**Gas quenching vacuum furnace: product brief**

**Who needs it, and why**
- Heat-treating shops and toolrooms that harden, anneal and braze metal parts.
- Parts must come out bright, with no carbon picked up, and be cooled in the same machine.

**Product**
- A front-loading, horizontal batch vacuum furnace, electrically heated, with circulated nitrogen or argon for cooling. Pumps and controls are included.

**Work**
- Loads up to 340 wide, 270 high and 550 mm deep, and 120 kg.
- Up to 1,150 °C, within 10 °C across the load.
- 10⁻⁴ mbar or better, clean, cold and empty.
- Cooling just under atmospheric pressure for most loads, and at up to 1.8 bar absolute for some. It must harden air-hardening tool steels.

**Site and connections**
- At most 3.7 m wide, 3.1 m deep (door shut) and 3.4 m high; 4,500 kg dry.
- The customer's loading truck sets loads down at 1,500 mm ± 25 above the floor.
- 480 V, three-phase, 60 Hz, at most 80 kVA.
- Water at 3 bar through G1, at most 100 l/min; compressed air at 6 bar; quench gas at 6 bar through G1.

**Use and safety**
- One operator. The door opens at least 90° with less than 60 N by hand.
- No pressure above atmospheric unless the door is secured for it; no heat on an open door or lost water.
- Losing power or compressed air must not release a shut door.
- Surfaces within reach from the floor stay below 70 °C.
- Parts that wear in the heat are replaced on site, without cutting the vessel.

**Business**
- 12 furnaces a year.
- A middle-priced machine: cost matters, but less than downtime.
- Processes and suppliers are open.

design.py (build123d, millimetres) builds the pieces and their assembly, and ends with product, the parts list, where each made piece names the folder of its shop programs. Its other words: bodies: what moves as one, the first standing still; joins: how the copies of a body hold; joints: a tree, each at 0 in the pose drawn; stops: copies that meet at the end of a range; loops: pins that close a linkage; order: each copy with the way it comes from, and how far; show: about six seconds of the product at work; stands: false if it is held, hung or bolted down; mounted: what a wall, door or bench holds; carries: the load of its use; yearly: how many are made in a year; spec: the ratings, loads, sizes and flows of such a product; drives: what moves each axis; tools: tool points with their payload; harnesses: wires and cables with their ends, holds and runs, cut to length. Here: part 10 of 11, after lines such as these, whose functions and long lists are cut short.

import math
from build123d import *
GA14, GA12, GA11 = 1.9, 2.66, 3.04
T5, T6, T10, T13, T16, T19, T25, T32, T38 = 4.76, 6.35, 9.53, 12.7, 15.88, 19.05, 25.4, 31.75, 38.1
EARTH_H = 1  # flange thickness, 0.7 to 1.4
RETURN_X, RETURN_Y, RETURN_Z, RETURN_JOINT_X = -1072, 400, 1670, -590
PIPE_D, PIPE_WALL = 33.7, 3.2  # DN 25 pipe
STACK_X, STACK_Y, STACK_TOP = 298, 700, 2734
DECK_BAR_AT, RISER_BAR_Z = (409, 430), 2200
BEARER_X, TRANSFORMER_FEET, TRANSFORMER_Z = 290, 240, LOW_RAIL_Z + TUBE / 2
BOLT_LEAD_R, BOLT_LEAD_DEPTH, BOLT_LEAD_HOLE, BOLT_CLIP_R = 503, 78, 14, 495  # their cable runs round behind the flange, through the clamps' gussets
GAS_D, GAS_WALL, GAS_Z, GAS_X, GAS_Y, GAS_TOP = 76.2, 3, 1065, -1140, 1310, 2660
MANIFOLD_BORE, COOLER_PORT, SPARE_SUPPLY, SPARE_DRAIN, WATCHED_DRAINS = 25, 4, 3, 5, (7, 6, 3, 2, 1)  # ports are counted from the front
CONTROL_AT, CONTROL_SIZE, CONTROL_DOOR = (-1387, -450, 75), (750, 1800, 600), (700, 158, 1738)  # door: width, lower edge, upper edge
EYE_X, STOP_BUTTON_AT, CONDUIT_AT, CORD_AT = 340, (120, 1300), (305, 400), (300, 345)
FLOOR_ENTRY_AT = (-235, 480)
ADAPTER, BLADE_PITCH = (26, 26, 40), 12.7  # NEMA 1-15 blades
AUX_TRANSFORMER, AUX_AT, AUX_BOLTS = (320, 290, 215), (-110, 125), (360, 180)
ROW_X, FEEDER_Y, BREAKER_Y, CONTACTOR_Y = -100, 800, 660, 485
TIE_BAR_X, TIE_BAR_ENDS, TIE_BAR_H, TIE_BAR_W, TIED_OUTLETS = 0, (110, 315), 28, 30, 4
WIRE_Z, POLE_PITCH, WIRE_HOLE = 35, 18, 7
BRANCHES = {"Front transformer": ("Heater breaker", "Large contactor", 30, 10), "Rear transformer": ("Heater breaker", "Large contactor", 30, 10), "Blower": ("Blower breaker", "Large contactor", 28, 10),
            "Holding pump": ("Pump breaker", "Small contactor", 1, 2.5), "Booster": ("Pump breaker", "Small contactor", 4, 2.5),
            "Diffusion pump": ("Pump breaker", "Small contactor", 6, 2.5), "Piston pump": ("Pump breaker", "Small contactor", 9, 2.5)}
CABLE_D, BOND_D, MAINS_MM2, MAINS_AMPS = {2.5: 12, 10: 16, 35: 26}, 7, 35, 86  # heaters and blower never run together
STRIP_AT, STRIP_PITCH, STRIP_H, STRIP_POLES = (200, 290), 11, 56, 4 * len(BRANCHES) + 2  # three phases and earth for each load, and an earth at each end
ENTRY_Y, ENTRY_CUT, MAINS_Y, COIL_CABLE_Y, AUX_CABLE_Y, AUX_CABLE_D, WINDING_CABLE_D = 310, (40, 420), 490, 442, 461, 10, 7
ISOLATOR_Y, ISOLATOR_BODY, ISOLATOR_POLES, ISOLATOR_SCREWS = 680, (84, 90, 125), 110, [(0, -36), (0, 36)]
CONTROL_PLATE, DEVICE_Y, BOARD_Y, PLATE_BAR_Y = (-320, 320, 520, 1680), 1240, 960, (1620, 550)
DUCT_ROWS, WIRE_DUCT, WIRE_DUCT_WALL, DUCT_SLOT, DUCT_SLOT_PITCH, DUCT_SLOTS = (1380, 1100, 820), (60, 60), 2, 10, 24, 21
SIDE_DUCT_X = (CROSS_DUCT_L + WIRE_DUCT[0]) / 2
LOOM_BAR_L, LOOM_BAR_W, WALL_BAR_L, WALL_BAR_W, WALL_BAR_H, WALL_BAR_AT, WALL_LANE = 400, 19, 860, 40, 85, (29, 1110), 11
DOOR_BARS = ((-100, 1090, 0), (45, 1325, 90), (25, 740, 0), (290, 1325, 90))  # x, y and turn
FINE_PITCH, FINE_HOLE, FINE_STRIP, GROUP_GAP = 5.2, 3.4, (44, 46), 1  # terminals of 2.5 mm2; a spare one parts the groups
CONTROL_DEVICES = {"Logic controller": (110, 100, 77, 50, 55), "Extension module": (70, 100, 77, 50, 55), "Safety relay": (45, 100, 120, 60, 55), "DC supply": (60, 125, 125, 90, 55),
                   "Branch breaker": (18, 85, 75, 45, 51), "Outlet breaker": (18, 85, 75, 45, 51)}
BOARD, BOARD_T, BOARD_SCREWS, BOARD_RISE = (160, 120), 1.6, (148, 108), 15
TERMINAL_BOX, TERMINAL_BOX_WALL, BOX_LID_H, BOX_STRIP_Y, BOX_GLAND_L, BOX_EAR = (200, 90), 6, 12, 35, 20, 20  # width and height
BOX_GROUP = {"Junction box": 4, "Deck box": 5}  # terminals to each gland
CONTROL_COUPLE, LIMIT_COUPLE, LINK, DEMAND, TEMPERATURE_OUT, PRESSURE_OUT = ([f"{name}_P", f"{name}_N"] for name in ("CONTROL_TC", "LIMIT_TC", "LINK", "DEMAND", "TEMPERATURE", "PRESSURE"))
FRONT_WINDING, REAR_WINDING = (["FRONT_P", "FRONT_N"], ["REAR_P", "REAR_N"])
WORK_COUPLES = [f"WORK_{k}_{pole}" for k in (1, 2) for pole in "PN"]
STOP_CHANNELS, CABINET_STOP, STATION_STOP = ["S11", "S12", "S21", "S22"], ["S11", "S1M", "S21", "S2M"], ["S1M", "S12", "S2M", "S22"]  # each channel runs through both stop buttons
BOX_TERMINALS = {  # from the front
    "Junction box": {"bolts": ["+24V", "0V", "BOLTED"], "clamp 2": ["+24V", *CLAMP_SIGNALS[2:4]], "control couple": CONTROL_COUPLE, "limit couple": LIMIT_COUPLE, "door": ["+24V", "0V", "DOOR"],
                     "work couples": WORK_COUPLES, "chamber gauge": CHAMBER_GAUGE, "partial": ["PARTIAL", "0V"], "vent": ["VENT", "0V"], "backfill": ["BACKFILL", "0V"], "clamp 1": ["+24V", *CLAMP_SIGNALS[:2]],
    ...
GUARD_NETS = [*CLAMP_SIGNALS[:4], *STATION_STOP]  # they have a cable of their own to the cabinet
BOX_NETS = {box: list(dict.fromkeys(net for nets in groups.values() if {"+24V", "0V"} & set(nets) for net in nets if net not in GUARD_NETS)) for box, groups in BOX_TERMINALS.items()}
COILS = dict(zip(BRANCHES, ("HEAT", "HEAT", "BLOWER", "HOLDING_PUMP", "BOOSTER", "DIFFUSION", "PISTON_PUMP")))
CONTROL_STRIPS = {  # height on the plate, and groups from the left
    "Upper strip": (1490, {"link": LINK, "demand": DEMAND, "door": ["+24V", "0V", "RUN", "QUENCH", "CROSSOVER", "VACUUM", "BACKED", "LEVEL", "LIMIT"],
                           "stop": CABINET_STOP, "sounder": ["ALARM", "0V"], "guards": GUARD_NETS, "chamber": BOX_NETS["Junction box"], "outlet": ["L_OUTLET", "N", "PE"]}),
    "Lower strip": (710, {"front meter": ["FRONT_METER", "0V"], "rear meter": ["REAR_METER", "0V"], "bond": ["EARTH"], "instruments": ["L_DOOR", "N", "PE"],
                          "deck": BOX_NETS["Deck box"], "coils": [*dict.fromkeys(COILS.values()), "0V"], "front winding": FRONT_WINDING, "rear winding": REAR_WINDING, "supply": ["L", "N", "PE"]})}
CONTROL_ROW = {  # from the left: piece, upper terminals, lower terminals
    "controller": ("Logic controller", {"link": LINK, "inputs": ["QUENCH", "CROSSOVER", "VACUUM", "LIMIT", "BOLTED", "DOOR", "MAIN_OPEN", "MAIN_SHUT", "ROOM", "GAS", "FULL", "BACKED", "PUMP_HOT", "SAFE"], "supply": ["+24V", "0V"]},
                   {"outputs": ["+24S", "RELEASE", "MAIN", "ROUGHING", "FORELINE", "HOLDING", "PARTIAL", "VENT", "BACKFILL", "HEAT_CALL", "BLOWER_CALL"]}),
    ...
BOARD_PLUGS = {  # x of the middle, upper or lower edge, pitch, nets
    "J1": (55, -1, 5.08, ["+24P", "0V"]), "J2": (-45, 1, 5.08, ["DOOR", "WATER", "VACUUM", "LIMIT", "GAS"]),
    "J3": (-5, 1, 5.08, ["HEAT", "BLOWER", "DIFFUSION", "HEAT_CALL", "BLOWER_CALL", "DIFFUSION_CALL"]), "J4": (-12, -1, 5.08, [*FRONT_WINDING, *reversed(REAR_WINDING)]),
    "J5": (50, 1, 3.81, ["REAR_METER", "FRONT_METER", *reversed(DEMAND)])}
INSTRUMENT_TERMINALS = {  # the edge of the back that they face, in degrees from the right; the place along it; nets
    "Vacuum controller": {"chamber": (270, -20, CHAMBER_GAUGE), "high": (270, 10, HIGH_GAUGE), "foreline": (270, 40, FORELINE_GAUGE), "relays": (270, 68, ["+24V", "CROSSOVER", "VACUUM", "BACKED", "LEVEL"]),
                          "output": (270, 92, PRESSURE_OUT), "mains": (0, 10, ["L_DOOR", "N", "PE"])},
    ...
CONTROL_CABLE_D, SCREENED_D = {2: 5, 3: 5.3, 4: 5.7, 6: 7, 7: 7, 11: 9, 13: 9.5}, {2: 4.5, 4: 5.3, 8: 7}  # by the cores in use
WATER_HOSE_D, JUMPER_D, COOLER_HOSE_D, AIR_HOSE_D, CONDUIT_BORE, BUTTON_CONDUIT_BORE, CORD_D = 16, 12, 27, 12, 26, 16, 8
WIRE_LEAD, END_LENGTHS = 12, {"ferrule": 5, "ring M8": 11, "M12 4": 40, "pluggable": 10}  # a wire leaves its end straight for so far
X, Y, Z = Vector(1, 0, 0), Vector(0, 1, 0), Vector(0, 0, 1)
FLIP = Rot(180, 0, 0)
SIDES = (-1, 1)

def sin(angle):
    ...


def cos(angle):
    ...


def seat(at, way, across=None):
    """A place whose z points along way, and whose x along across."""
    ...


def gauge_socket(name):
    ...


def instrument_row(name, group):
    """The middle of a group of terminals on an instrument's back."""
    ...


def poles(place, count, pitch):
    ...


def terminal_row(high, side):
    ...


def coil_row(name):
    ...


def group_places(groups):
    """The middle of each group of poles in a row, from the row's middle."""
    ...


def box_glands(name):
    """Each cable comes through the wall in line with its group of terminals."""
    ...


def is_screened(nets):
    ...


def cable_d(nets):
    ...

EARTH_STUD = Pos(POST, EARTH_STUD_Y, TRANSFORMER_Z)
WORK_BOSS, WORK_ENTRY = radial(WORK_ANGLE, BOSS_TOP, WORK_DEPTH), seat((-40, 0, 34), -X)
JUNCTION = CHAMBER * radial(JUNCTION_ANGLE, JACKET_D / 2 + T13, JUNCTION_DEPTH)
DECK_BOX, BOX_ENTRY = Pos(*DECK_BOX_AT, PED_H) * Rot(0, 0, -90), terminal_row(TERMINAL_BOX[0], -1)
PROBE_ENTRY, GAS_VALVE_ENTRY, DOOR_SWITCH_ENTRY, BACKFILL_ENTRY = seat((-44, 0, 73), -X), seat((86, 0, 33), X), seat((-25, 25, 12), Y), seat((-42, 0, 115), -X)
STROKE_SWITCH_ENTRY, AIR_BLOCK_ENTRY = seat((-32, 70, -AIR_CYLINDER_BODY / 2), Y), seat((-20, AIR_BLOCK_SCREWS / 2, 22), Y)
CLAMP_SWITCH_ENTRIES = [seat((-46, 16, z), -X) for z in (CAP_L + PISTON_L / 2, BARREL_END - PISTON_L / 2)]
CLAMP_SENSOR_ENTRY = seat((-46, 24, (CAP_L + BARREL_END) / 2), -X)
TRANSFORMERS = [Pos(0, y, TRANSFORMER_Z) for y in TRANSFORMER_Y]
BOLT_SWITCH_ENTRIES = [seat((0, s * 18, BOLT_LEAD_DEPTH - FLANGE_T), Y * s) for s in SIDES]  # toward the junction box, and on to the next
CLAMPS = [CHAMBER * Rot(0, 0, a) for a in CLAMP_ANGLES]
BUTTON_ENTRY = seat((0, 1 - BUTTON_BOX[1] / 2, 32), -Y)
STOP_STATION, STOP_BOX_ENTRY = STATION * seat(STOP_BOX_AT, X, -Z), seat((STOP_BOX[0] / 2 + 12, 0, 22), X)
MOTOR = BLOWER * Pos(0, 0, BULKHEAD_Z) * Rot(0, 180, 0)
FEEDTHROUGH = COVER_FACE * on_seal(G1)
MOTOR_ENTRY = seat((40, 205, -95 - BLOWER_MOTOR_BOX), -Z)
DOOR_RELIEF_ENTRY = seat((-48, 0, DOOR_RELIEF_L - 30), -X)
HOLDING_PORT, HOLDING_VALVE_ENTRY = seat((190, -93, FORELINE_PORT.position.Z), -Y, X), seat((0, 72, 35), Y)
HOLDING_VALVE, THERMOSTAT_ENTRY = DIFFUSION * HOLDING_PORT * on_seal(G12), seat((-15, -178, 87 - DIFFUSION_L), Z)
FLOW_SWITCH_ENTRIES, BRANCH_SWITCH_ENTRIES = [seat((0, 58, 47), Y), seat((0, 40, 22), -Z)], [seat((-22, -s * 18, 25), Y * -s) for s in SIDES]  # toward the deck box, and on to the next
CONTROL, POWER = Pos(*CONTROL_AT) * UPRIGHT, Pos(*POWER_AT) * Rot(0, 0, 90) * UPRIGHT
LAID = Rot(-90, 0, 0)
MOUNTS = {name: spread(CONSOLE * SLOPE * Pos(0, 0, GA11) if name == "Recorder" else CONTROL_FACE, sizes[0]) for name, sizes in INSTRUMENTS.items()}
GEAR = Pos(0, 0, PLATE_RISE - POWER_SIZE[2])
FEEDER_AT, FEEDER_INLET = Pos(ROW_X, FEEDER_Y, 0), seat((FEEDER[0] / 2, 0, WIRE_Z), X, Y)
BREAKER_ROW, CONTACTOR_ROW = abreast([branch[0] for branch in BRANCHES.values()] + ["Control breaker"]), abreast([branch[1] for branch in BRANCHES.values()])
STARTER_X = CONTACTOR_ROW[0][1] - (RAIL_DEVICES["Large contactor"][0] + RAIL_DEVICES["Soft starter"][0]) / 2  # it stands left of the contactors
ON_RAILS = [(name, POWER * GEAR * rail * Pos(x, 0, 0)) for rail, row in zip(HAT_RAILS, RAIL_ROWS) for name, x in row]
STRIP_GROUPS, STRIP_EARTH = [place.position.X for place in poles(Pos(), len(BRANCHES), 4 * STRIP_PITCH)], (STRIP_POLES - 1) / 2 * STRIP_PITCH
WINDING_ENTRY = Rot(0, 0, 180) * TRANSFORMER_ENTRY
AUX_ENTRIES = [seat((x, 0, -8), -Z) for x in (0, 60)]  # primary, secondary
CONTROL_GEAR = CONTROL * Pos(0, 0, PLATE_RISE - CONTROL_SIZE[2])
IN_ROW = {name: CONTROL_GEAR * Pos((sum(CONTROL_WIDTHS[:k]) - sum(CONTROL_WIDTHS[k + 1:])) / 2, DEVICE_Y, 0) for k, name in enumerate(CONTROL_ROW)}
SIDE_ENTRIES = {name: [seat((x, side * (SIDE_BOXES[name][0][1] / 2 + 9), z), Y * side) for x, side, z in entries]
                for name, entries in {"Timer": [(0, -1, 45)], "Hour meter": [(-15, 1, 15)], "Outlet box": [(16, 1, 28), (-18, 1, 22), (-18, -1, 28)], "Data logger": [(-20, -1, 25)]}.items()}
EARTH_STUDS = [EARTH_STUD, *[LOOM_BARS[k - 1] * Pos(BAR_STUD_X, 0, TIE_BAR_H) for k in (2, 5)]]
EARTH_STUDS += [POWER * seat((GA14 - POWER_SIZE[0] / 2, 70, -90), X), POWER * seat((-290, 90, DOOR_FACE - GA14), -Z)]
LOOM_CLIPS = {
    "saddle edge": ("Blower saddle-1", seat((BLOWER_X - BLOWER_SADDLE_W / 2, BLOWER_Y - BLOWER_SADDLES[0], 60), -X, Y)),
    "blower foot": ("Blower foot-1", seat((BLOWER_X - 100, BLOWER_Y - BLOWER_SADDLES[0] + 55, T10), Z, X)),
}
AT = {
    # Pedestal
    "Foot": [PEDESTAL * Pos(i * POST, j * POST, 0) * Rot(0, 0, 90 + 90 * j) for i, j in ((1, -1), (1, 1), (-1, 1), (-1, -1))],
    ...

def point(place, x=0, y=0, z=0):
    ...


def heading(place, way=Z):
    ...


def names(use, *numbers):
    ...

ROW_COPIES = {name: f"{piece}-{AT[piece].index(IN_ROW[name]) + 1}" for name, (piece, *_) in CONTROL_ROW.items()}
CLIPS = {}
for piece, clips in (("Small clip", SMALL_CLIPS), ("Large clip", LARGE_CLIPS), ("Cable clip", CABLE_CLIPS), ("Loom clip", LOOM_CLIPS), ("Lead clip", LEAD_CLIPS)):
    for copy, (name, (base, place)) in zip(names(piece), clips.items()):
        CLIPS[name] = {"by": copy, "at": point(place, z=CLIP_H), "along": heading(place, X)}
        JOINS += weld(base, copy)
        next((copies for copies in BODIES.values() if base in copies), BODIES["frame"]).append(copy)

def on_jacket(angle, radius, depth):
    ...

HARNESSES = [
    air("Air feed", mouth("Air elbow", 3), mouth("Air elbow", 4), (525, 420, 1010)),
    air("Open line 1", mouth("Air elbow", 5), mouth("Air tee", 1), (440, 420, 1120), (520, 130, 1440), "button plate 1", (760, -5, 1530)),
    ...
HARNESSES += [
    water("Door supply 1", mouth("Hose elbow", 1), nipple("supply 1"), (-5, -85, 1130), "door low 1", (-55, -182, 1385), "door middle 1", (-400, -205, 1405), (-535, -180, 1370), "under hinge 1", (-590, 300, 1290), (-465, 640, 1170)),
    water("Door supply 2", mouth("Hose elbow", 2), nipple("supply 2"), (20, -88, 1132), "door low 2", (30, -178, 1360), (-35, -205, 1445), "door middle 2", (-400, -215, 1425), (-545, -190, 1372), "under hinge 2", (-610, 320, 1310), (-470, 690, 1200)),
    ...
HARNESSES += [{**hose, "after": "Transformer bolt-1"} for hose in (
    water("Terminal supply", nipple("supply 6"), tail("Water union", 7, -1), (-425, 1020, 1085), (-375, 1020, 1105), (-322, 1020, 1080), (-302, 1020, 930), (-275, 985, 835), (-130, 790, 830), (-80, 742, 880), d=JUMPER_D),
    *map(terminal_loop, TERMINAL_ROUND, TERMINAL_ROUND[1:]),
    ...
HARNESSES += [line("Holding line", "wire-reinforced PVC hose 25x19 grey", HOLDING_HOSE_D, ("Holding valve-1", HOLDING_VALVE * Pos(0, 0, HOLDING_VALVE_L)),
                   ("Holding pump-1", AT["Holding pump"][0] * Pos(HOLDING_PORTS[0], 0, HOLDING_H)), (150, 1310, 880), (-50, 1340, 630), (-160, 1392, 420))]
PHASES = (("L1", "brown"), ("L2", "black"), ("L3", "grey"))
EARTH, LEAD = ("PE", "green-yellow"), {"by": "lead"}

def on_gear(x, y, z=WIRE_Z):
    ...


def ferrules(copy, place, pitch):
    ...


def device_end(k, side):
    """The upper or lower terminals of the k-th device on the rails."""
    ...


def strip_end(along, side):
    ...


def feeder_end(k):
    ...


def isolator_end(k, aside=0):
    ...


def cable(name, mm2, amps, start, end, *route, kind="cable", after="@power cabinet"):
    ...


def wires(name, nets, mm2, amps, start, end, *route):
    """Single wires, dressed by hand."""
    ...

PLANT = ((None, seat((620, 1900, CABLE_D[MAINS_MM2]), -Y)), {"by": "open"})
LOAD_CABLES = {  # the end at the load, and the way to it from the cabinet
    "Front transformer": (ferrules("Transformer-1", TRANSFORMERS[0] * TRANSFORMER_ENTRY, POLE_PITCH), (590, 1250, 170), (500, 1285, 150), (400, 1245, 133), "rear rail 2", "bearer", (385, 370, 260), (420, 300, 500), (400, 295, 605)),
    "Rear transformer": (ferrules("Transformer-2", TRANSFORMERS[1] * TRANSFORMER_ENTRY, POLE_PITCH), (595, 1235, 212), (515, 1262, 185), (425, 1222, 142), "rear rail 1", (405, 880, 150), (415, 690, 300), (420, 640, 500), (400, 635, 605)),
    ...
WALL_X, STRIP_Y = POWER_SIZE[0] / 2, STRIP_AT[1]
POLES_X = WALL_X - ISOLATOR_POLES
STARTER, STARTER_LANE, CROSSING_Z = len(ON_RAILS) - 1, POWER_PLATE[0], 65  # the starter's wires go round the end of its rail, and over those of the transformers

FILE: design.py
HARNESSES += [
    cable("Mains", MAINS_MM2, MAINS_AMPS, isolator_end(0), PLANT, on_gear(POLES_X + 30, MAINS_Y + 30), on_gear(WALL_X, MAINS_Y), (617, 1320, 480), (617, 1450, 300), (620, 1560, 70), (620, 1750, 28)),
    wires("Isolator to feeder", PHASES, MAINS_MM2, MAINS_AMPS, isolator_end(1, -0.5), ferrules("Feeder block-1", AT["Feeder block"][0] * FEEDER_INLET, POLE_PITCH), on_gear(POLES_X - 20, FEEDER_Y - 20, WIRE_Z + 8), on_gear(POLES_X - 80, FEEDER_Y)),
    wires("Main earth", [EARTH], 16, 0, isolator_end(1, 1.5), strip_end(STRIP_EARTH, -1), on_gear(POLES_X - 15, ISOLATOR_Y + 85, 10), on_gear(POLES_X - 50, ISOLATOR_Y + 85, 10), on_gear(POLES_X - 62, ISOLATOR_Y + 45, 10), on_gear(POLES_X - 30, MAINS_Y + 40, 15),
          on_gear(POLES_X - 28, MAINS_Y - 25, 30)),
    wires("Pedestal bond", [EARTH], 16, 0, strip_end(-STRIP_EARTH, -1), (("Earth stud-1", EARTH_STUD * seat(Z * EARTH_H, Y)), {"by": "ring M8", "row": list(Z)}),
          on_gear(WALL_X, STRIP_Y - STRIP_EARTH), (600, 1185, 140), (460, 1185, 120), (435, 1150, 120), (435, 1050, 125), (440, 1010, 230), (490, 960, 245)),
    wires("Control feed", PHASES[:2], 2.5, 6, feeder_end(len(BRANCHES)), device_end(len(BRANCHES), 1)),
    wires("Control transformer leads", PHASES[:2], 2.5, 6, device_end(len(BRANCHES), -1), (("Control transformer-1", AT["Control transformer"][0] * AUX_ENTRIES[0]), LEAD),
          on_gear(BREAKER_ROW[-1][1] + ROW_X, 575, 50), on_gear(80, 580, 125), on_gear(0, 700, 135), on_gear(AUX_AT[0], 830, 125)),
    cable("Blower leads", 10, 28, (("Blower motor housing-1", MOTOR * MOTOR_ENTRY), LEAD), (("Motor feedthrough-1", FEEDTHROUGH * Pos(0, 0, -70) * FLIP), {"by": "screw", "row": list(Y), "pitch": 7}),
          (-1360, 715, 705), (-1430, 650, 665), (-1500, 715, 620), (-1515, 815, 620), kind="PTFE cable", after="Bulkhead bolt-1"),
]
for k, (load, (_, _, amps, mm2)) in enumerate(BRANCHES.items()):
    contactor, x, y = len(BREAKER_ROW) + k, ROW_X + CONTACTOR_ROW[k][1], STRIP_Y + STRIP_GROUPS[k]
    ties = [f"{load} tie"] * (k < TIED_OUTLETS)
    CLIPS.update({tie: {"tie": "Tie bar-1", "at": list(on_gear(TIE_BAR_X, y - STRIP_PITCH / 2, TIE_BAR_H + 0.38 * CABLE_D[mm2])), "along": heading(POWER, X)} for tie in ties})
    last, way = contactor, [on_gear(x + 10, min(y + 10, CONTACTOR_Y - 75)), on_gear(x + 60, min(y, CONTACTOR_Y - 75) - STRIP_PITCH / 2)]
    if load == "Blower":
        last, way = STARTER, [on_gear(ROW_X + STARTER_X, y + 80), on_gear(ROW_X + STARTER_X, y + 35, CROSSING_Z), *[on_gear(at, y - STRIP_PITCH / 2, CROSSING_Z) for at in (ROW_X + STARTER_X, x - 20)], way[-1]]
        HARNESSES += [wires("Starter link", PHASES, mm2, amps, device_end(contactor, -1), device_end(STARTER, 1), on_gear(x - 25, CONTACTOR_Y - 115, CROSSING_Z), on_gear(STARTER_LANE + 45, CONTACTOR_Y - 115, CROSSING_Z + 10),
                            on_gear(STARTER_LANE, CONTACTOR_Y - 65, CROSSING_Z), on_gear(STARTER_LANE, CONTACTOR_Y + 80, CROSSING_Z), on_gear(STARTER_LANE + 25, CONTACTOR_Y + 115, CROSSING_Z - 15))]
    HARNESSES += [wires(f"{load} feed", PHASES, mm2, amps, feeder_end(k), device_end(k, 1)), wires(f"{load} link", PHASES, mm2, amps, device_end(k, -1), device_end(contactor, 1)),
                  wires(f"{load} outlet", PHASES, mm2, amps, device_end(last, -1), strip_end(STRIP_GROUPS[k] - STRIP_PITCH / 2, 1), *way, *ties),
                  cable(f"{load} cable", mm2, amps, strip_end(STRIP_GROUPS[k], -1), LOAD_CABLES[load][0], on_gear(WALL_X - 30, y), on_gear(WALL_X + 20, y), *LOAD_CABLES[load][1:])]

# Control wiring
# Supplies: 120 V 16 A from the control transformer, with breakers of 6 A for the instruments, 6 A for the DC supply, 10 A for outlet, timer and hour meter.
# 24 V 10 A from the DC supply: to the heat board, which has its own fuses, and through a breaker of 6 A to all else.
# Heating bands: 9.2 V, 1,360 A each, by laminated links. The programmer's 0 to 10 V go to the heat board, which drives each transformer's control winding (24 V 2.4 A, floor loom).
# The board's relays let the heat contactors in only with the door shut, water, vacuum and no overtemperature; the blower's only with gas; the diffusion pump's only with water.
# Either stop button, on the cabinet or behind the clamp buttons, drops the safety relay, and with it the controller's outputs to all contactors (floor loom) and valves; the clamps' cylinders are then vented and stop.
# Chamber loom, junction box and conduit: thermocouples to programmer and limit controller, gauges to the vacuum controller; door, bolt, pressure and stroke switches, clamps 1 and 2, the door's stop button and the diffusion pump's thermostat in, three gas valves out.
# Two of the load's thermocouples go to the recorder. The pressure switch ends a fill at GAS (0.85 bar absolute) or, bolted, at FULL (2 bar absolute).
# The gauge controller's relays: CROSSOVER and VACUUM for the chamber; LEVEL, which shuts the metered partial-pressure valve at its set point; BACKED, made under 0.3 mbar in the foreline.
# The diffusion pump is heated only while BACKED, and the main valve is open only while BACKED and PUMP_HOT; a backing pump that stops so shuts both off and sounds the alarm.
# The four bolt switches are in series. They let the controller fill above room pressure, and themselves feed the coil that blocks the door relief valve.
# Deck box and floor loom: clamp buttons, clamp 3 and the six flow switches, in series, in; air valves and holding valve out.
# The clamps move only while their button is held; they shut only on a shut door, and open only at room pressure. Each reports both ends to inputs of its own, and a cycle needs all three shut.
COLOURS = {"L": "black", "L_DOOR": "red", "L_OUTLET": "red", "L_SUPPLY": "red", "N": "white", "PE": "green-yellow", "EARTH": "green-yellow", "0V": "white-blue"}
CORE_COLOURS = ("white", "brown", "green", "yellow", "grey", "pink", "blue", "red", "black", "violet", "orange", "turquoise", "white-green")
NET_LOADS = {"L": (2.5, 14), "N": (2.5, 14), "PE": (2.5, 0), "EARTH": (2.5, 0), "L_OUTLET": (1.5, 10), "L_SUPPLY": (1.5, 2.5), "L_DOOR": (1.5, 0.8), "+24P": (1.5, 9), "0V": (1.5, 9), "+24V": (0.75, 4.2), "+24S": (0.75, 2.8),
             **dict.fromkeys(FRONT_WINDING + REAR_WINDING, (1.5, 2.4)), **dict.fromkeys([*COILS.values(), "HEAT_CALL", "BLOWER_CALL", "DIFFUSION_CALL", "PARTIAL", "VENT", "BACKFILL", "HOLDING"], (0.5, 0.5)), "BOLTED": (0.5, 0.15)}  # mm2, amps
SIGNAL_LOAD = (0.5, 0.05)


def eased(start, out, points, end, back, radius):
    """A way that leaves its two ends along out and back, with its corners rounded as widely as its legs allow."""
    leads = [start, end]
    for _ in range(6):
        aims = [*points, leads[1]][0], [leads[0], *points][-1]
        leads = [at + way * min(radius * math.tan(math.radians(way.get_angle(aim - lead)) / 2), (aim - at).length / 2, radius) for at, way, aim, lead in zip((start, end), (out, back), aims, leads)]
    corners = [start, *[p for p in (leads[0], *points, leads[1]) if min((p - start).length, (p - end).length) > 0.5], end]
    turns = [0, *[(b - a).get_angle(c - b) for a, b, c in zip(corners, corners[1:], corners[2:])], 0]
    needs = [radius * sin(turn / 2) / cos(turn / 2) for turn in turns]
    way = [start]
    for k, corner in enumerate(corners[1:-1], 1):
        if turns[k] < 3:
            continue
        reach = needs[k] * min(1, *[(corners[n] - corner).length / (needs[k] + needs[n]) for n in (k - 1, k + 1)])
        a, b = ((corners[n] - corner).normalized() for n in (k - 1, k + 1))
        count = math.ceil(turns[k] / 31)
        for t in (n / count for n in range(count + 1)):
            p = corner + (a * (1 - t) ** 2 + b * t**2) * reach / (1 - 2 * t * (1 - t) * (1 - cos(turns[k] / 2)))
            way += [p] * (min((p - way[-1]).length, (p - end).length) > 3)
    return [*way, end]


def terminals(copy, place, nets, pitch=FINE_PITCH, by="ferrule", **more):
    return {"on": copy, "by": by, "at": point(place), "out": heading(place), "row": heading(place, X), **({} if "M12" in by else {"pitch": pitch}), **more}, nets


def lead(copy, place, nets):
    return {"on": copy, "by": "lead", "at": point(place), "out": heading(place)}, nets


def on_unit(piece, entry, nets, k=1):
    return lead(f"{piece}-{k}", AT[piece][k - 1] * entry, nets)


def hold(place, way=X, **by):
    return {**by, "at": point(place), "along": heading(place, way)}


def tie(piece, k, x, d, way=X, aside=0):
    """A cable tie round a bar and a bundle of that size."""
    return hold(AT[piece][k - 1] * Pos(x, aside, (WALL_BAR_H if piece == "Wall bar" else TIE_BAR_H) + d / 2), way, tie=f"{piece}-{k}")


def gland(piece, k=1, entry=Location(), length=30):
    return hold(AT[piece][k - 1] * entry * Pos(0, 0, length - 2), Z, by=f"{piece}-{k}")


def run(*steps, r=35, slack=1.004, **words):
    return steps, r, slack, words


def loom(name, ends, holds, runs, cables=(), most=(math.inf, math.inf), **more):
    """A harness. Each cable takes the nets that its two ends share; single wires chain the other poles of each net, in the order of the ends."""
    nodes = {key: (Vector(held["at"]), Vector(held["along"]), True) for key, held in holds.items()}
    for key, (end, _) in ends.items():
        out = Vector(end.get("out") or end["along"])
        nodes[key] = Vector(end["at"]) + out * END_LENGTHS.get(end["by"], 0), out, "along" in end
    laid = []
    for steps, radius, slack, words in runs:
        via, points = [steps[0]], []
        for step in steps[1:]:
            if not isinstance(step, str):
                points.append(Vector(step))
                continue
            (a, out, passes_a), (b, back, passes_b) = nodes[via[-1]], nodes[step]
            out, back = (way * (-1 if passes and way.dot(aim - at) < 0 else 1) for at, way, passes, aim in ((a, out, passes_a, [*points, b][0]), (b, back, passes_b, [a, *points][-1])))
            way = [a, *points, b] if words.get("dressed") else eased(a, out, points, b, back, radius)
            rounding = (2 - math.pi / 2) * radius * ("in" in words and bool(points))
            via += [math.ceil(slack * sum((q - p).length for p, q in zip(way, way[1:])) - rounding), *[[round(v, 1) for v in p] for p in way[1:-1]], step]
            points = []
        laid.append({"via": via, **words})

    free, jacketed, single = [(key, net) for key, (_, nets) in ends.items() for net in nets if net], [], []
    for kind, d, a, b, *amps in cables:
        nets = [net for net in ends[a][1] if net in ends[b][1]]
        free = [(key, net) for key, net in free if key not in (a, b) or net not in nets or ends[key][0]["by"] == "strip"]
        jacketed.append({"kind": kind, "d": d, "from": a, "to": b, "cores": [
            [net, *[str(ends[key][1].index(net) + 1) for key in (a, b)], COLOURS[net] if "N" in nets else colour, min([NET_LOADS.get(net, SIGNAL_LOAD)[1], *amps])] for net, colour in zip(nets, CORE_COLOURS)]})
    for net in dict.fromkeys(net for _, net in free):
        pins, (mm2, amps) = [f"{key}.{ends[key][1].index(net) + 1}" for key, other in free if other == net], map(min, NET_LOADS.get(net, SIGNAL_LOAD), NET_LOADS[net] if net == "EARTH" else most)
        single += [[net, a, b, f"{mm2} mm2 {COLOURS.get(net, 'blue')} flex", amps] for a, b in zip(pins, pins[1:])]
    return {"name": name, "ends": {key: {word: end[word] for word in (("board", "ref") if "board" in end else end)} for key, (end, _) in ends.items()},
            "holds": holds, "runs": laid, "cables": jacketed, "wires": single, **more}


def multicore(nets, a, b, *amps):
    kind = "x0.5 screened type S extension cable" if nets in (CONTROL_COUPLE, LIMIT_COUPLE) else "x0.25 screened type K extension cable" if nets == WORK_COUPLES else "x0.25 screened cable" if is_screened(nets) else "x0.5 grey cable"
    return f"{len(nets)}{kind}", cable_d(nets), a, b, *amps


def in_cabinet(x, y, z):
    return point(CONTROL, x, y, z)


def on_plate(x, y, z=WIRE_Z):
    return point(CONTROL_GEAR, x, y, z)


def strip_group(strip, group, side, bridged=()):
    """One side of a group of rail terminals; the nets that a jumper bar feeds need no wire."""
    groups = CONTROL_STRIPS[strip][1]
    return terminals(f"{strip}-1", AT[strip][0] * Pos(group_places(groups)[group], 0, 0) * terminal_row(FINE_STRIP[0], side), [net not in bridged and net for net in groups[group]])


def device_group(device, side, group):
    piece, upper, lower = CONTROL_ROW[device]
    groups = upper if side > 0 else lower
    return terminals(ROW_COPIES[device], IN_ROW[device] * Pos(group_places(groups)[group], 0, 0) * terminal_row(CONTROL_DEVICES[piece][1], side), groups[group])


def board_plug(ref):
    x, side, _, nets = BOARD_PLUGS[ref]
    return terminals("Heat board-1", AT["Heat board"][0] * seat((x, side * BOARD[1] / 2, BOARD_T + 4.5), Y * side, X), nets, by="pluggable", board="Heat board-1", ref=ref)


def instrument_group(name, group, k=1, nets=None):
    return terminals(f"{name}-{k}", MOUNTS[name][k - 1] * instrument_row(name, group), nets or INSTRUMENT_TERMINALS[name][group][2])


def box_poles(box, side, nets, groups):
    """The terminals of these nets in those groups of a box: on the glands' side, or on the other."""
    rows = {group: poles(AT[box][0] * Pos(box_glands(box)[group].position.X, BOX_STRIP_Y, 0) * terminal_row(FINE_STRIP[0], side), BOX_GROUP[box] + 2, FINE_PITCH) for group in groups}
    places = [next(rows[group][(BOX_GROUP[box] + 2 - len(own)) // 2 + own.index(net)] for group in groups if net in (own := BOX_TERMINALS[box][group])) for net in nets]
    middle = Pos(sum((place.position for place in places), Vector()) / len(places))
    return {"on": f"{box}-1", "by": "ferrule", "at": point(middle), "out": heading(places[0]), "row": heading(places[0], X), "pins": {str(k): point(place) for k, place in enumerate(places, 1)}}, nets


def from_box(name, box, devices, holds, *runs):
    """A loom of cables, one from each group of terminals through its gland to its device."""
    nets = BOX_TERMINALS[box]
    glands = {f"{group} gland": gland(box, 1, box_glands(box)[group], BOX_GLAND_L) for group in devices}
    return loom(name, {**devices, **{f"{group} terminals": box_poles(box, 1, nets[group], [group]) for group in devices}}, {**glands, **holds},
                [*[run(f"{group} terminals", f"{group} gland") for group in devices], *runs], [multicore(nets[group], f"{group} terminals", group, 0.5) for group in devices])


# On the mounting plate, 24 V go round by the left duct and 120 V by the right one
def in_ducts(name, side, high, ends, cables=(), **more):
    """Each end's wires go through the nearest slot, and join the bundle as it runs to the duct at that side."""
    places = {key: (CONTROL_GEAR.inverse() * Pos(*end["at"])).position for key, (end, _) in ends.items()}
    holds, runs = {"riser": hold(CONTROL_GEAR * Pos(side * SIDE_DUCT_X, DEVICE_Y, high), Y)}, []
    for row, duct in zip(DUCT_ROWS, names("Slotted trunking")):
        slots = {key: round(at.X / DUCT_SLOT_PITCH) for key, at in places.items() if row == min(DUCT_ROWS, key=lambda y: abs(y - at.Y))}
        joints = {key: side * slot // 2 * 2 + 3 for key, slot in slots.items()}
        forks = {joint: f"{duct} fork {k}" for k, joint in enumerate(sorted(set(sorted(joints.values())[1:])), 1)}
        holds.update({fork: hold(CONTROL_GEAR * Pos(side * joint * DUCT_SLOT_PITCH, row, high)) for joint, fork in forks.items()})
        for key, slot in slots.items():
            x, outside = slot * DUCT_SLOT_PITCH, row + math.copysign(WIRE_DUCT[0] / 2 + 12, places[key].Y - row)
            runs.append(run(key, on_plate(x, outside, places[key].Z), on_plate(x, row, high), forks[max(joints[key], min(forks))],
                            r=18 if any(key in cable for cable in cables) else 4, dressed=True, **{"in": duct}))
        runs += [run(*forks.values(), dressed=True, **{"in": duct})] * (len(forks) > 1)
        runs.append(run(forks[max(forks)], on_plate(side * SIDE_DUCT_X, row, high), "riser", r=12 if cables else 8, dressed=True, **{"in": f"Side trunking-{SIDES.index(side) + 1}"}))
    return loom(name, ends, holds, runs, cables, after="Board screw-1", **more)


RAILS = ("+24V", "0V")
HARNESSES += [
    in_ducts("Plate 24 V wiring", -1, 40, {
        "J1": board_plug("J1"), "supply": device_group("24 V supply", 1, "out"), "breaker in": device_group("24 V breaker", 1, "in"),
        **{group: strip_group("Lower strip", group, 1, RAILS) for group in ("coils", "front winding", "rear winding", "front meter", "rear meter")},
        "breaker out": device_group("24 V breaker", -1, "out"),
        **{f"{device} {group}": device_group(device, side, group) for side in SIDES for device in ("safety relay", "module", "controller") for group in CONTROL_ROW[device][1 if side > 0 else 2]},
        "door": strip_group("Upper strip", "door", -1),
        **{group: strip_group("Upper strip", group, -1, RAILS) for group in ("link", "demand", "stop", "sounder", "guards", "chamber")},
        **{ref: board_plug(ref) for ref in ("J2", "J3", "J4", "J5")}, "deck": strip_group("Lower strip", "deck", 1)},
        [multicore(LINK, "controller link", "link"), multicore(DEMAND, "demand", "J5")]),
    in_ducts("Plate 120 V wiring", 1, 18, {
        "24 V supply": device_group("24 V supply", -1, "in"), "supply": strip_group("Lower strip", "supply", 1),
        **{f"{device} {group}": device_group(device, side, group) for device in ("outlet breaker", "door breaker", "supply breaker") for side, group in ((1, "in"), (-1, "out"))},
        "outlet": strip_group("Upper strip", "outlet", -1), "instruments": strip_group("Lower strip", "instruments", 1, ("N", "PE"))})]

# The sensors' cables run unbroken from the junction box to their instruments; each door loom hangs in a loop at the hinge
SENSORS = {"control couple": ("Programmer", "couple"), "limit couple": ("Limit controller", "couple"),
           "chamber gauge": ("Vacuum controller", "chamber"), "high gauge": ("Vacuum controller", "high"), "foreline gauge": ("Vacuum controller", "foreline"), "work couples": ("Recorder", "work")}
CHAMBER_NETS = BOX_TERMINALS["Junction box"]
LOOP_X, LOOP_DROP, LOOM_X, LOOM_Z = -125, 290, WALL_BAR_H + GA14 + 9 - CONTROL_SIZE[0] / 2, WALL_LANE - WALL_BAR_AT[0]
SIGNAL_LOOP_Y, MAINS_LOOP_Y, METERS = DOOR_BARS[0][1], DOOR_BARS[2][1], ("front meter", "rear meter")


def door_loop(y, cover):
    return run("wall", in_cabinet(LOOM_X, y - LOOP_DROP, LOOM_Z), in_cabinet(LOOP_X, y - LOOP_DROP, LOOM_Z), "leaf", r=76, cover=cover)


def earth_ring(k):
    return {"on": f"Earth stud-{k}", "by": "ring M8", "at": point(EARTH_STUDS[k - 1], z=EARTH_H), "out": list(Z), "row": heading(EARTH_STUDS[k - 1])}, ["EARTH"]


HARNESSES += [
    loom("Conduit and door loom", {
        **{f"box {group}": box_poles("Junction box", -1, CHAMBER_NETS[group], [group]) for group in SENSORS}, **{group: instrument_group(*end) for group, end in SENSORS.items()},
        "box": box_poles("Junction box", -1, BOX_NETS["Junction box"], CHAMBER_NETS), "box guards": box_poles("Junction box", -1, GUARD_NETS, CHAMBER_NETS),
        **{group: strip_group("Upper strip", group, 1) for group in ("chamber", "guards", "link", "demand", "door", "stop", "sounder")},
        "button": terminals("Stop button-1", AT["Stop button"][0] * Pos(0, 0, -50) * FLIP, CABINET_STOP), "horn": terminals("Sounder-1", AT["Sounder"][0] * Pos(0, 0, -40) * FLIP, ["ALARM", "0V"]),
        "panel link": instrument_group("Operator panel", "link"), "panel supply": instrument_group("Operator panel", "supply"), "limit relay": instrument_group("Limit controller", "relay"),
        "output": instrument_group("Programmer", "demand"), "events": instrument_group("Programmer", "events"), "vacuum relays": instrument_group("Vacuum controller", "relays")},
        {"box fork": hold(JUNCTION * BOX_ENTRY * Pos(0, 0, -22), Z), "box gland": gland("Conduit gland", 2), "roof gland": gland("Conduit gland"),
         "right": tie("Loom bar", 1, 150, 21), "left": tie("Loom bar", 1, -150, 21), "corner": tie("Wall bar", 1, 400, 21, aside=-WALL_LANE), "wall": tie("Wall bar", 1, SIGNAL_LOOP_Y - WALL_BAR_AT[1], 20, aside=-WALL_LANE),
         "side fork": hold(CONTROL * Pos(LOOM_X, PLATE_BAR_Y[0], -300), Z),
         "leaf": tie("Loom bar", 3, LOOP_X - DOOR_BARS[0][0], 20, Y), "door fork": hold(CONTROL * Pos(-40, 1175, -30)), "middle": tie("Loom bar", 4, -65, 16), "top": tie("Loom bar", 4, 125, 12)},
        [run("box", "box fork", slack=1.12), run("box guards", "box fork", slack=1.19), *[run(f"box {group}", "box fork") for group in SENSORS], run("box fork", "box gland"),
         run("roof gland", (-1078, -45, 2110), (-1020, 100, 2235), (-785, 250, 2210), (-470, 470, 2110), "box gland", r=150, cover=f"grey conduit {CONDUIT_BORE}"),
         run("roof gland", in_cabinet(CONDUIT_AT[0], PLATE_BAR_Y[0], -CONDUIT_AT[1]), on_plate(240, PLATE_BAR_Y[0], 38), "right", "left", on_plate(LOOM_X, PLATE_BAR_Y[0], 38), "side fork",
             in_cabinet(LOOM_X, PLATE_BAR_Y[0], LOOM_Z), "corner", "wall", r=70, cover="ties"),
         run("right", "chamber", r=50), run("right", "guards", r=50), *[run(key, "left") for key in ("link", "demand", "door", "stop", "sounder")], door_loop(SIGNAL_LOOP_Y, "spiral"),
         run("side fork", "horn"), run("corner", in_cabinet(LOOM_X + 10, STOP_BUTTON_AT[1], -STOP_BUTTON_AT[0]), "button", cover="ties"),
         run("leaf", "door fork", "middle", "top", r=70, cover="ties"),
         *[run(fork, key, cover="ties") for fork, key in (("leaf", "panel supply"), ("door fork", "limit relay"), ("middle", "events"), ("top", "vacuum relays"))],
         *[run(fork, key, r=48) for fork, keys in {"leaf": ["panel link"], "door fork": ["limit couple", "work couples"], "middle": ["control couple", "output"], "top": list(SENSORS)[2:5]}.items() for key in keys]],
        [*[multicore(CHAMBER_NETS[group], f"box {group}", group) for group in SENSORS], multicore(BOX_NETS["Junction box"], "box", "chamber", 1), multicore(GUARD_NETS, "box guards", "guards"),
         multicore(LINK, "link", "panel link"), multicore(DEMAND, "output", "demand"), multicore(["ALARM", "0V"], "sounder", "horn", 0.05)], most=(0.75, 1), after="Conduit gland-2"),
    loom("Door mains loom", {
        "plate stud": earth_ring(2), **{group: strip_group("Lower strip", group, -1) for group in (*METERS, "bond", "instruments")}, "door stud": earth_ring(3),
        **{name: instrument_group(name, "mains") for name in ("Recorder", "Limit controller", "Programmer", "Vacuum controller")},
        **{f"meter {k}": instrument_group("Panel meter", "coil", k, CONTROL_STRIPS["Lower strip"][1][group]) for k, group in enumerate(METERS, 1)}},
        {"left": tie("Loom bar", 2, -75, 11, Y), "wall": tie("Wall bar", 1, MAINS_LOOP_Y - WALL_BAR_AT[1], 17, aside=WALL_LANE), "leaf": tie("Loom bar", 5, LOOP_X - DOOR_BARS[2][0], 17, Y),
         "low": tie("Loom bar", 5, 100, 6), "middle": tie("Loom bar", 6, -175, 6), "top": tie("Loom bar", 6, 175, 6)},
        [*[run(key, "left") for key in (*METERS, "bond", "instruments")], run("bond", "plate stud", r=20),
         run("left", on_plate(-75, PLATE_BAR_Y[1] - 60, 40), in_cabinet(-330, PLATE_BAR_Y[1] - 60, -470), in_cabinet(LOOM_X, MAINS_LOOP_Y + 70, -160), "wall", r=45, cover="ties"),
         door_loop(MAINS_LOOP_Y, "conduit 13"), run("leaf", in_cabinet(LOOP_X - 18, MAINS_LOOP_Y + 75, -30), "door stud", r=17), run("leaf", in_cabinet(-50, 790, -90), "Recorder", cover="sleeve"),
         run("leaf", in_cabinet(-62, 785, -45), "meter 1"), run("leaf", in_cabinet(38, 790, -45), "meter 2"),
         run("Recorder", "low", "middle", "Limit controller", cover="sleeve"),
         run("Limit controller", "Programmer", cover="sleeve"), run("Programmer", "top", "Vacuum controller", cover="sleeve")],
        [("2x0.25 screened cable", SCREENED_D[2], group, f"meter {k}", 0.001) for k, group in enumerate(METERS, 1)], most=(0.75, 0.8), after="@control cabinet"),
    loom("Recorder signals", {"programmer": instrument_group("Programmer", "output"), "vacuum": instrument_group("Vacuum controller", "output"),
                              **{group: instrument_group("Recorder", group) for group in ("temperature", "pressure")}},
         {"top": tie("Loom bar", 4, 60, 5, aside=10), "low": tie("Loom bar", 4, -170, 8)},
         [run("vacuum", "top", in_cabinet(64, 1260, -13), "low"), run("programmer", "low", r=48), *[run("low", key, r=48) for key in ("temperature", "pressure")]],
         [multicore(TEMPERATURE_OUT, "programmer", "temperature"), multicore(PRESSURE_OUT, "vacuum", "pressure")], after="@control cabinet")]

# On the cabinet's right side
OUTLET_NETS = CONTROL_STRIPS["Upper strip"][1]["outlet"]
OUTLET_ENDS = [on_unit("Outlet box", entry, OUTLET_NETS[:count]) for entry, count in zip(SIDE_ENTRIES["Outlet box"], (3, 2, 2))]
HARNESSES += [
    loom("Outlet cord", {"strip": strip_group("Upper strip", "outlet", 1), "outlet": OUTLET_ENDS[0]}, {"gland": gland("Cord gland")},
         [run("strip", on_plate(90, 1600, 70), in_cabinet(CORD_AT[0], 1740, -CORD_AT[1]), "gland", r=50), run("gland", (-1082, -102, 1965), (-1010, -55, 1950), (-955, 20, 1745), (-935, 30, 1605), (-965, -20, 1450), "outlet", r=60)],
         [("3x1.5 black rubber cable", CORD_D, "strip", "outlet", 10)]),
    *[loom(f"{name} cord", {"unit": on_unit(name, *SIDE_ENTRIES[name], OUTLET_NETS[:2]), "outlet": end}, {}, [run("unit", *way, "outlet")], [("2x1.5 black flex cable", 6.5, "unit", "outlet", 0.05)])
      for name, end, way in (("Hour meter", OUTLET_ENDS[1], [(-997, -325, 1385), (-993, -225, 1335), (-990, -122, 1330)]), ("Timer", OUTLET_ENDS[2], [(-967, -270, 1090), (-982, -120, 1090)]))],
    loom("Logger lead", {"logger": on_unit("Data logger", *SIDE_ENTRIES["Data logger"], ["+5V", "GND"]), "adapter": on_unit("Logger adapter", Pos(0, 0, ADAPTER[2]), ["+5V", "GND"])}, {},
         [run("logger", (-987, -395, 1640), (-987, -400, 1270), (-987, -405, 900), (-985, -330, 770), (-985, -160, 655), (-975, -70, 690), (-885, -95, 1130), (-882, -100, 1247), "adapter", r=60)],
         [("2x0.25 white cable", 3.5, "logger", "adapter")])]


# Round the chamber and on the deck
def gauge_plug(piece, group, k=1):
    return terminals(f"{piece}-{k}", AT[piece][k - 1] * gauge_socket(piece), CHAMBER_NETS[group], by="M12 4", keyed="marker sleeves and the length of each tail")


DECK_NETS = BOX_TERMINALS["Deck box"]
HARNESSES += [
    {**from_box("Chamber loom", "Junction box", {
        **{group: on_unit(piece, entry, CHAMBER_NETS[group], k) for group, piece, entry, k in (
            ("control couple", "Thermocouple", PROBE_ENTRY, 1), ("limit couple", "Thermocouple", PROBE_ENTRY, 2), ("door", "Door switch", DOOR_SWITCH_ENTRY, 1), ("partial", "Gas valve", GAS_VALVE_ENTRY, 1),
            ("vent", "Gas valve", GAS_VALVE_ENTRY, 2), ("backfill", "Backfill valve", BACKFILL_ENTRY, 1), ("main valve", "Valve cylinder", STROKE_SWITCH_ENTRY, 1),
            ("relief", "Door relief valve", DOOR_RELIEF_ENTRY, 1), ("clamp 1", "Clamp sensor", CLAMP_SENSOR_ENTRY, 1), ("station stop", "Stop box", STOP_BOX_ENTRY, 1),
            ("work couples", "Work feedthrough", WORK_ENTRY, 1), ("pump", "Diffusion pump", THERMOSTAT_ENTRY, 1))},
        "pressure": gauge_plug("Pressure switch", "pressure"), "chamber gauge": gauge_plug("Rough vacuum gauge", "chamber gauge"), "high gauge": gauge_plug("Cold cathode gauge", "high gauge"),
        "foreline gauge": gauge_plug("Rough vacuum gauge", "foreline gauge", 2)},
        {**{f"top {k}": tie("Cable bar", 1, x, d) for k, (x, d) in enumerate(((75, 15), (-30, 21), (-130, 25)))}, "side rear": tie("Cable bar", 2, -170, 14), "side front": tie("Cable bar", 2, 100, 11),
         "stack": hold(Pos(STACK_X, STACK_Y + PIPE_D / 2 + 9, 2130), Z, tie="Vent stack-1"), "lug": hold(AT["Lifting lug"][1] * Pos(0, -T13 / 2 - 7, 50), tie="Lifting lug-2"),
         **{name: CLIPS[name] for name in ("riser", "header", "header left", "jacket 348", "bracket 1")}, **{f"riser {k}": tie("Cable bar", 4, s * 175, 5) for k, s in enumerate(SIDES, 1)}},
        *[run(f"{group} gland", f"top {3 * k // 16}", r=32) for k, group in enumerate(list(CHAMBER_NETS)[2:])], run("top 0", "top 1", "top 2", cover="ties"),
        run("top 2", on_jacket(84, 525, 775), (220, 740, 2185), "stack", on_jacket(40, 525, 720), on_jacket(33, 519, 620), "side rear", "side front", r=45, cover="ties"),
        run("stack", on_jacket(35, 560, 760), "limit couple"), run("side rear", "control couple"), run("side front", "door"), run("stack", "partial"),
        run("side rear", on_jacket(24, 520, 400), on_jacket(12, 530, 320), "work couples", r=45), run("side front", on_jacket(27, 525, 120), on_jacket(3, 530, 115), (610, 60, 1633), "bracket 1", (820, 42, 1631), "clamp 1"),
        run("side front", on_jacket(27, 508, 112), on_jacket(6, 504, 112), "jacket 348", (500, 150, 1520), (625, 185, 1440), "station stop"),
        *[run("top 2", key, r=45) for key in ("pressure", "chamber gauge", "lug")], run("top 2", (0, 740, 2182), (0, 820, 2266), "high gauge", r=60), run("top 2", on_jacket(118, 520, 850), "vent", r=45),
        run("top 2", on_jacket(108, 505, 830), on_jacket(128, 505, 835), on_jacket(150, 505, 810), on_jacket(172, 505, 790), (-640, 830, RETURN_Z), (-1020, 1260, RETURN_Z), "riser",
            (-1100, 1370, 1910), "riser 1", (GAS_X, 1385, RISER_BAR_Z), "riser 2", (-1230, GAS_Y, 2690), "backfill", r=60),
        run("lug", (-60, 960, 2190), "main valve", r=60), run("lug", (-75, 960, 2175), (-120, 1130, 2150), (-290, 1330, 1870), (-352, 1460, 1670), "relief", r=60),
        run("lug", (-55, 960, 2170), (-15, 1130, 2165), (225, 1330, 1875), (306, 1545, 1540), "header left", (255, 1470, 1240), (60, 1440, 1130), "pump", r=60),
        run("lug", (-45, 960, 2180), (0, 1130, 2170), (250, 1330, 1870), (348, 1535, 1540), "header", (300, 1480, 1230), (200, 1480, 1081), "foreline gauge", r=60)), "after": "Conduit gland-2"},
    {**from_box("Deck loom", "Deck box", {
        **{group: on_unit("Clamp switches", entry, DECK_NETS[group]) for group, entry in zip(("clamped", "released"), CLAMP_SWITCH_ENTRIES)},
        "air valves": on_unit("Air valve block", AIR_BLOCK_ENTRY, DECK_NETS["air valves"]), "holding": on_unit("Holding valve", HOLDING_VALVE_ENTRY, DECK_NETS["holding"]),
        "water": on_unit("Flow switch", FLOW_SWITCH_ENTRIES[0], DECK_NETS["water"])}, {"front": tie("Cable bar", 3, -175, 9), "rear": tie("Cable bar", 3, 175, 9)},
        *[run(group, (402, 88, z), "front", r=25) for group, z in (("clamped", 965), ("released", 955))],
        run("front", "rear", cover="ties"), *[run("rear", (400 + 8 * k, 935 + 22 * k, 965), f"{group} gland", r=45) for k, group in enumerate(("clamped", "released"))],
        run("air valves gland", "air valves", r=60), run("holding gland", (360, 1150, 990), (250, 1400, 1090), "holding", r=50),
        run("water gland", (335, 1105, 965), (325, 1165, 945), (200, 1165, 940), (0, 1135, 939), (-380, 1135, 939), (-450, 1175, 1070), "water", r=30)), "after": "Conduit gland-2"},
    loom("Button conduit", {"buttons": on_unit("Button box", BUTTON_ENTRY * Pos(0, 0, -14), DECK_NETS["buttons"]), "terminals": box_poles("Deck box", 1, DECK_NETS["buttons"], ["buttons"])},
         {f"gland {k}": gland("Button gland", k) for k in (1, 2)},
         [run("buttons", "gland 1"), run("gland 2", "terminals"),
          run("gland 1", (640, -5, 1220), (585, 40, 1150), (470, 200, 1150), (402, 440, 1075), (402, 860, 990), (402, 1021, 970), "gland 2", r=90, cover=f"conduit {BUTTON_CONDUIT_BORE}")],
         [multicore(DECK_NETS["buttons"], "buttons", "terminals", 0.05)], after="Conduit gland-2")]

def in_series(name, nets, first, second, *way, **words):
    """The lead of a switch in a chain, to the switch before it."""
    ends = {key: on_unit(piece, entry, nets, k) for key, (piece, entry, k) in zip("ab", (first, second))}
    if way:  # it is threaded through the gussets first
        piece, entry, k = first
        ends["a"] = terminals(f"{piece}-{k}", AT[piece][k - 1] * entry, nets, 1.5, "screw")
    return loom(name, ends, {step: CLIPS[step] for step in way if step in CLIPS}, [run("a", *way, "b", **words)], [multicore(nets, "a", "b", 0.2)], after="Conduit gland-2")


def behind_flange(*angles):
    return [f"flange {angle}" if f"flange {angle}" in CLIPS else on_jacket(angle, BOLT_LEAD_R, BOLT_LEAD_DEPTH) for angle in angles]


BOLT_CHAIN = {(2, 1): (123, 117, 103, 90, 80, 70, 61), (1, 4): (30, 16, 3, 357, 345, 330), (4, 3): (301, 290, 275, 260, 251, 243, 237)}
FLOW_CHAIN = [("Flow switch", FLOW_SWITCH_ENTRIES[1], 1), *[("Branch switch", BRANCH_SWITCH_ENTRIES[1], k) for k in range(1, len(WATCHED_DRAINS))]]
HARNESSES += [
    {**from_box("Bolt switch lead", "Junction box", {"bolts": on_unit("Bolt switch", BOLT_SWITCH_ENTRIES[0], CHAMBER_NETS["bolts"], 2)}, {"jacket top": CLIPS["jacket top"]},
                run("bolts gland", (-5, 280, 2215), (-10, 240, 2212), on_jacket(103, 520, 175), "jacket top", on_jacket(131, 505, 170), on_jacket(144, 505, 160), on_jacket(145, 508, 80), "bolts", r=32)), "after": "Conduit gland-2"},
    {**from_box("Clamp sensor lead", "Junction box", {"clamp 2": on_unit("Clamp sensor", CLAMP_SENSOR_ENTRY, CHAMBER_NETS["clamp 2"], 2)}, {"bracket 2": CLIPS["bracket 2"]},
                run("clamp 2 gland", (10, 300, 2228), (5, 220, 2225), on_jacket(105, 540, 150), point(CLAMPS[1], 600, -24, -75), "bracket 2", point(CLAMPS[1], 820, -24, -42), "clamp 2", r=32)), "after": "Conduit gland-2"},
    *[in_series(f"Bolt switch {a} to {b}", ["+24V", "0V", f"BOLT_{b}"], ("Bolt switch", BOLT_SWITCH_ENTRIES[1], a), ("Bolt switch", BOLT_SWITCH_ENTRIES[0], b), *behind_flange(*angles)) for (a, b), angles in BOLT_CHAIN.items()],
    *[in_series(f"Flow switch link {k}", ["+24V", f"FLOW_{k}"], first, ("Branch switch", BRANCH_SWITCH_ENTRIES[0], k), slack=0.999) for k, first in enumerate(FLOW_CHAIN, 1)]]

# The power cabinet's shell and door are bonded to the earth terminals
HARNESSES += [{**loom("Power cabinet bond", {"strip": terminals("Terminal strip-1", strip_end(-STRIP_EARTH, 1)[0][1], ["PE"], STRIP_PITCH), "shell": earth_ring(4), "door": earth_ring(5)},
                      {"bar": {"tie": "Tie bar-1", "at": list(on_gear(TIE_BAR_X, STRIP_Y - STRIP_EARTH, TIE_BAR_H + 3)), "along": heading(POWER, X)}},
                      [run("strip", "bar", on_gear(-200, 130), point(POWER, -385, 150, -130), "shell"), run("shell", point(POWER, -370, 240, -80), point(POWER, -300, 240, -15), "door")], after="@power cabinet"),
               "wires": [["PE", a, b, "6 mm2 green-yellow flex", 0] for a, b in (("strip.1", "shell.1"), ("shell.1", "door.1"))]}]

# Between the cabinets, behind the pedestal
COIL_NETS, COIL_Y, COIL_Z, FLOOR_Z = CONTROL_STRIPS["Lower strip"][1]["coils"], CONTACTOR_Y + 95, 80, 36
FLOOR_ENTRY = CONTROL * LAID * Pos(*FLOOR_ENTRY_AT, 0)


def coil(k, net):
    name, place = ON_RAILS[len(BREAKER_ROW) + k]
    row, pitch = coil_row(name)
    return terminals(device_end(len(BREAKER_ROW) + k, 1)[0][0], place * row, [net, "0V"], pitch)


HARNESSES += [loom("Floor loom", {
    **{group: strip_group("Lower strip", group, -1) for group in ("deck", "coils", "front winding", "rear winding", "supply")},
    "box": box_poles("Deck box", -1, BOX_NETS["Deck box"], DECK_NETS), "secondary": on_unit("Control transformer", AUX_ENTRIES[1], CONTROL_STRIPS["Lower strip"][1]["supply"]),
    **{f"transformer {k}": terminals(f"Transformer-{k}", TRANSFORMERS[k - 1] * WINDING_ENTRY, nets, POLE_PITCH) for k, nets in ((1, FRONT_WINDING), (2, REAR_WINDING))},
    "jacket": ({"by": "strip", "at": list(on_gear(130, COIL_Y, COIL_Z)), "along": heading(POWER, X)}, COIL_NETS),
    **{f"coil {k}": coil(k, net) for k, net in reversed(list(enumerate(COILS.values())))}, "starter": coil(len(COILS), COILS["Blower"])},
    {"bar": tie("Loom bar", 2, 50, 22, Y), "sleeve top": hold(FLOOR_ENTRY * Pos(0, -10, 60), Z), "sleeve end": hold(FLOOR_ENTRY * Pos(0, 100, FLOOR_Z - CONTROL_AT[2]), Y),
     **{name: CLIPS[name] for name in LOOM_CLIPS}, "left fork": hold(Pos(-600, 1240, FLOOR_Z)), "middle fork": hold(Pos(-150, 1215, FLOOR_Z)), "right fork": hold(Pos(560, 1215, 330), Z),
     "box gland": gland("Deck box", 1, BOX_ENTRY, BOX_GLAND_L), "bearer": hold(Pos(-325, 930, TRANSFORMER_Z + 8), Y),
     **{f"fork {k}": hold(POWER * GEAR * Pos(ROW_X + x + 30, COIL_Y, COIL_Z)) for k, (_, x) in enumerate(CONTACTOR_ROW)}},
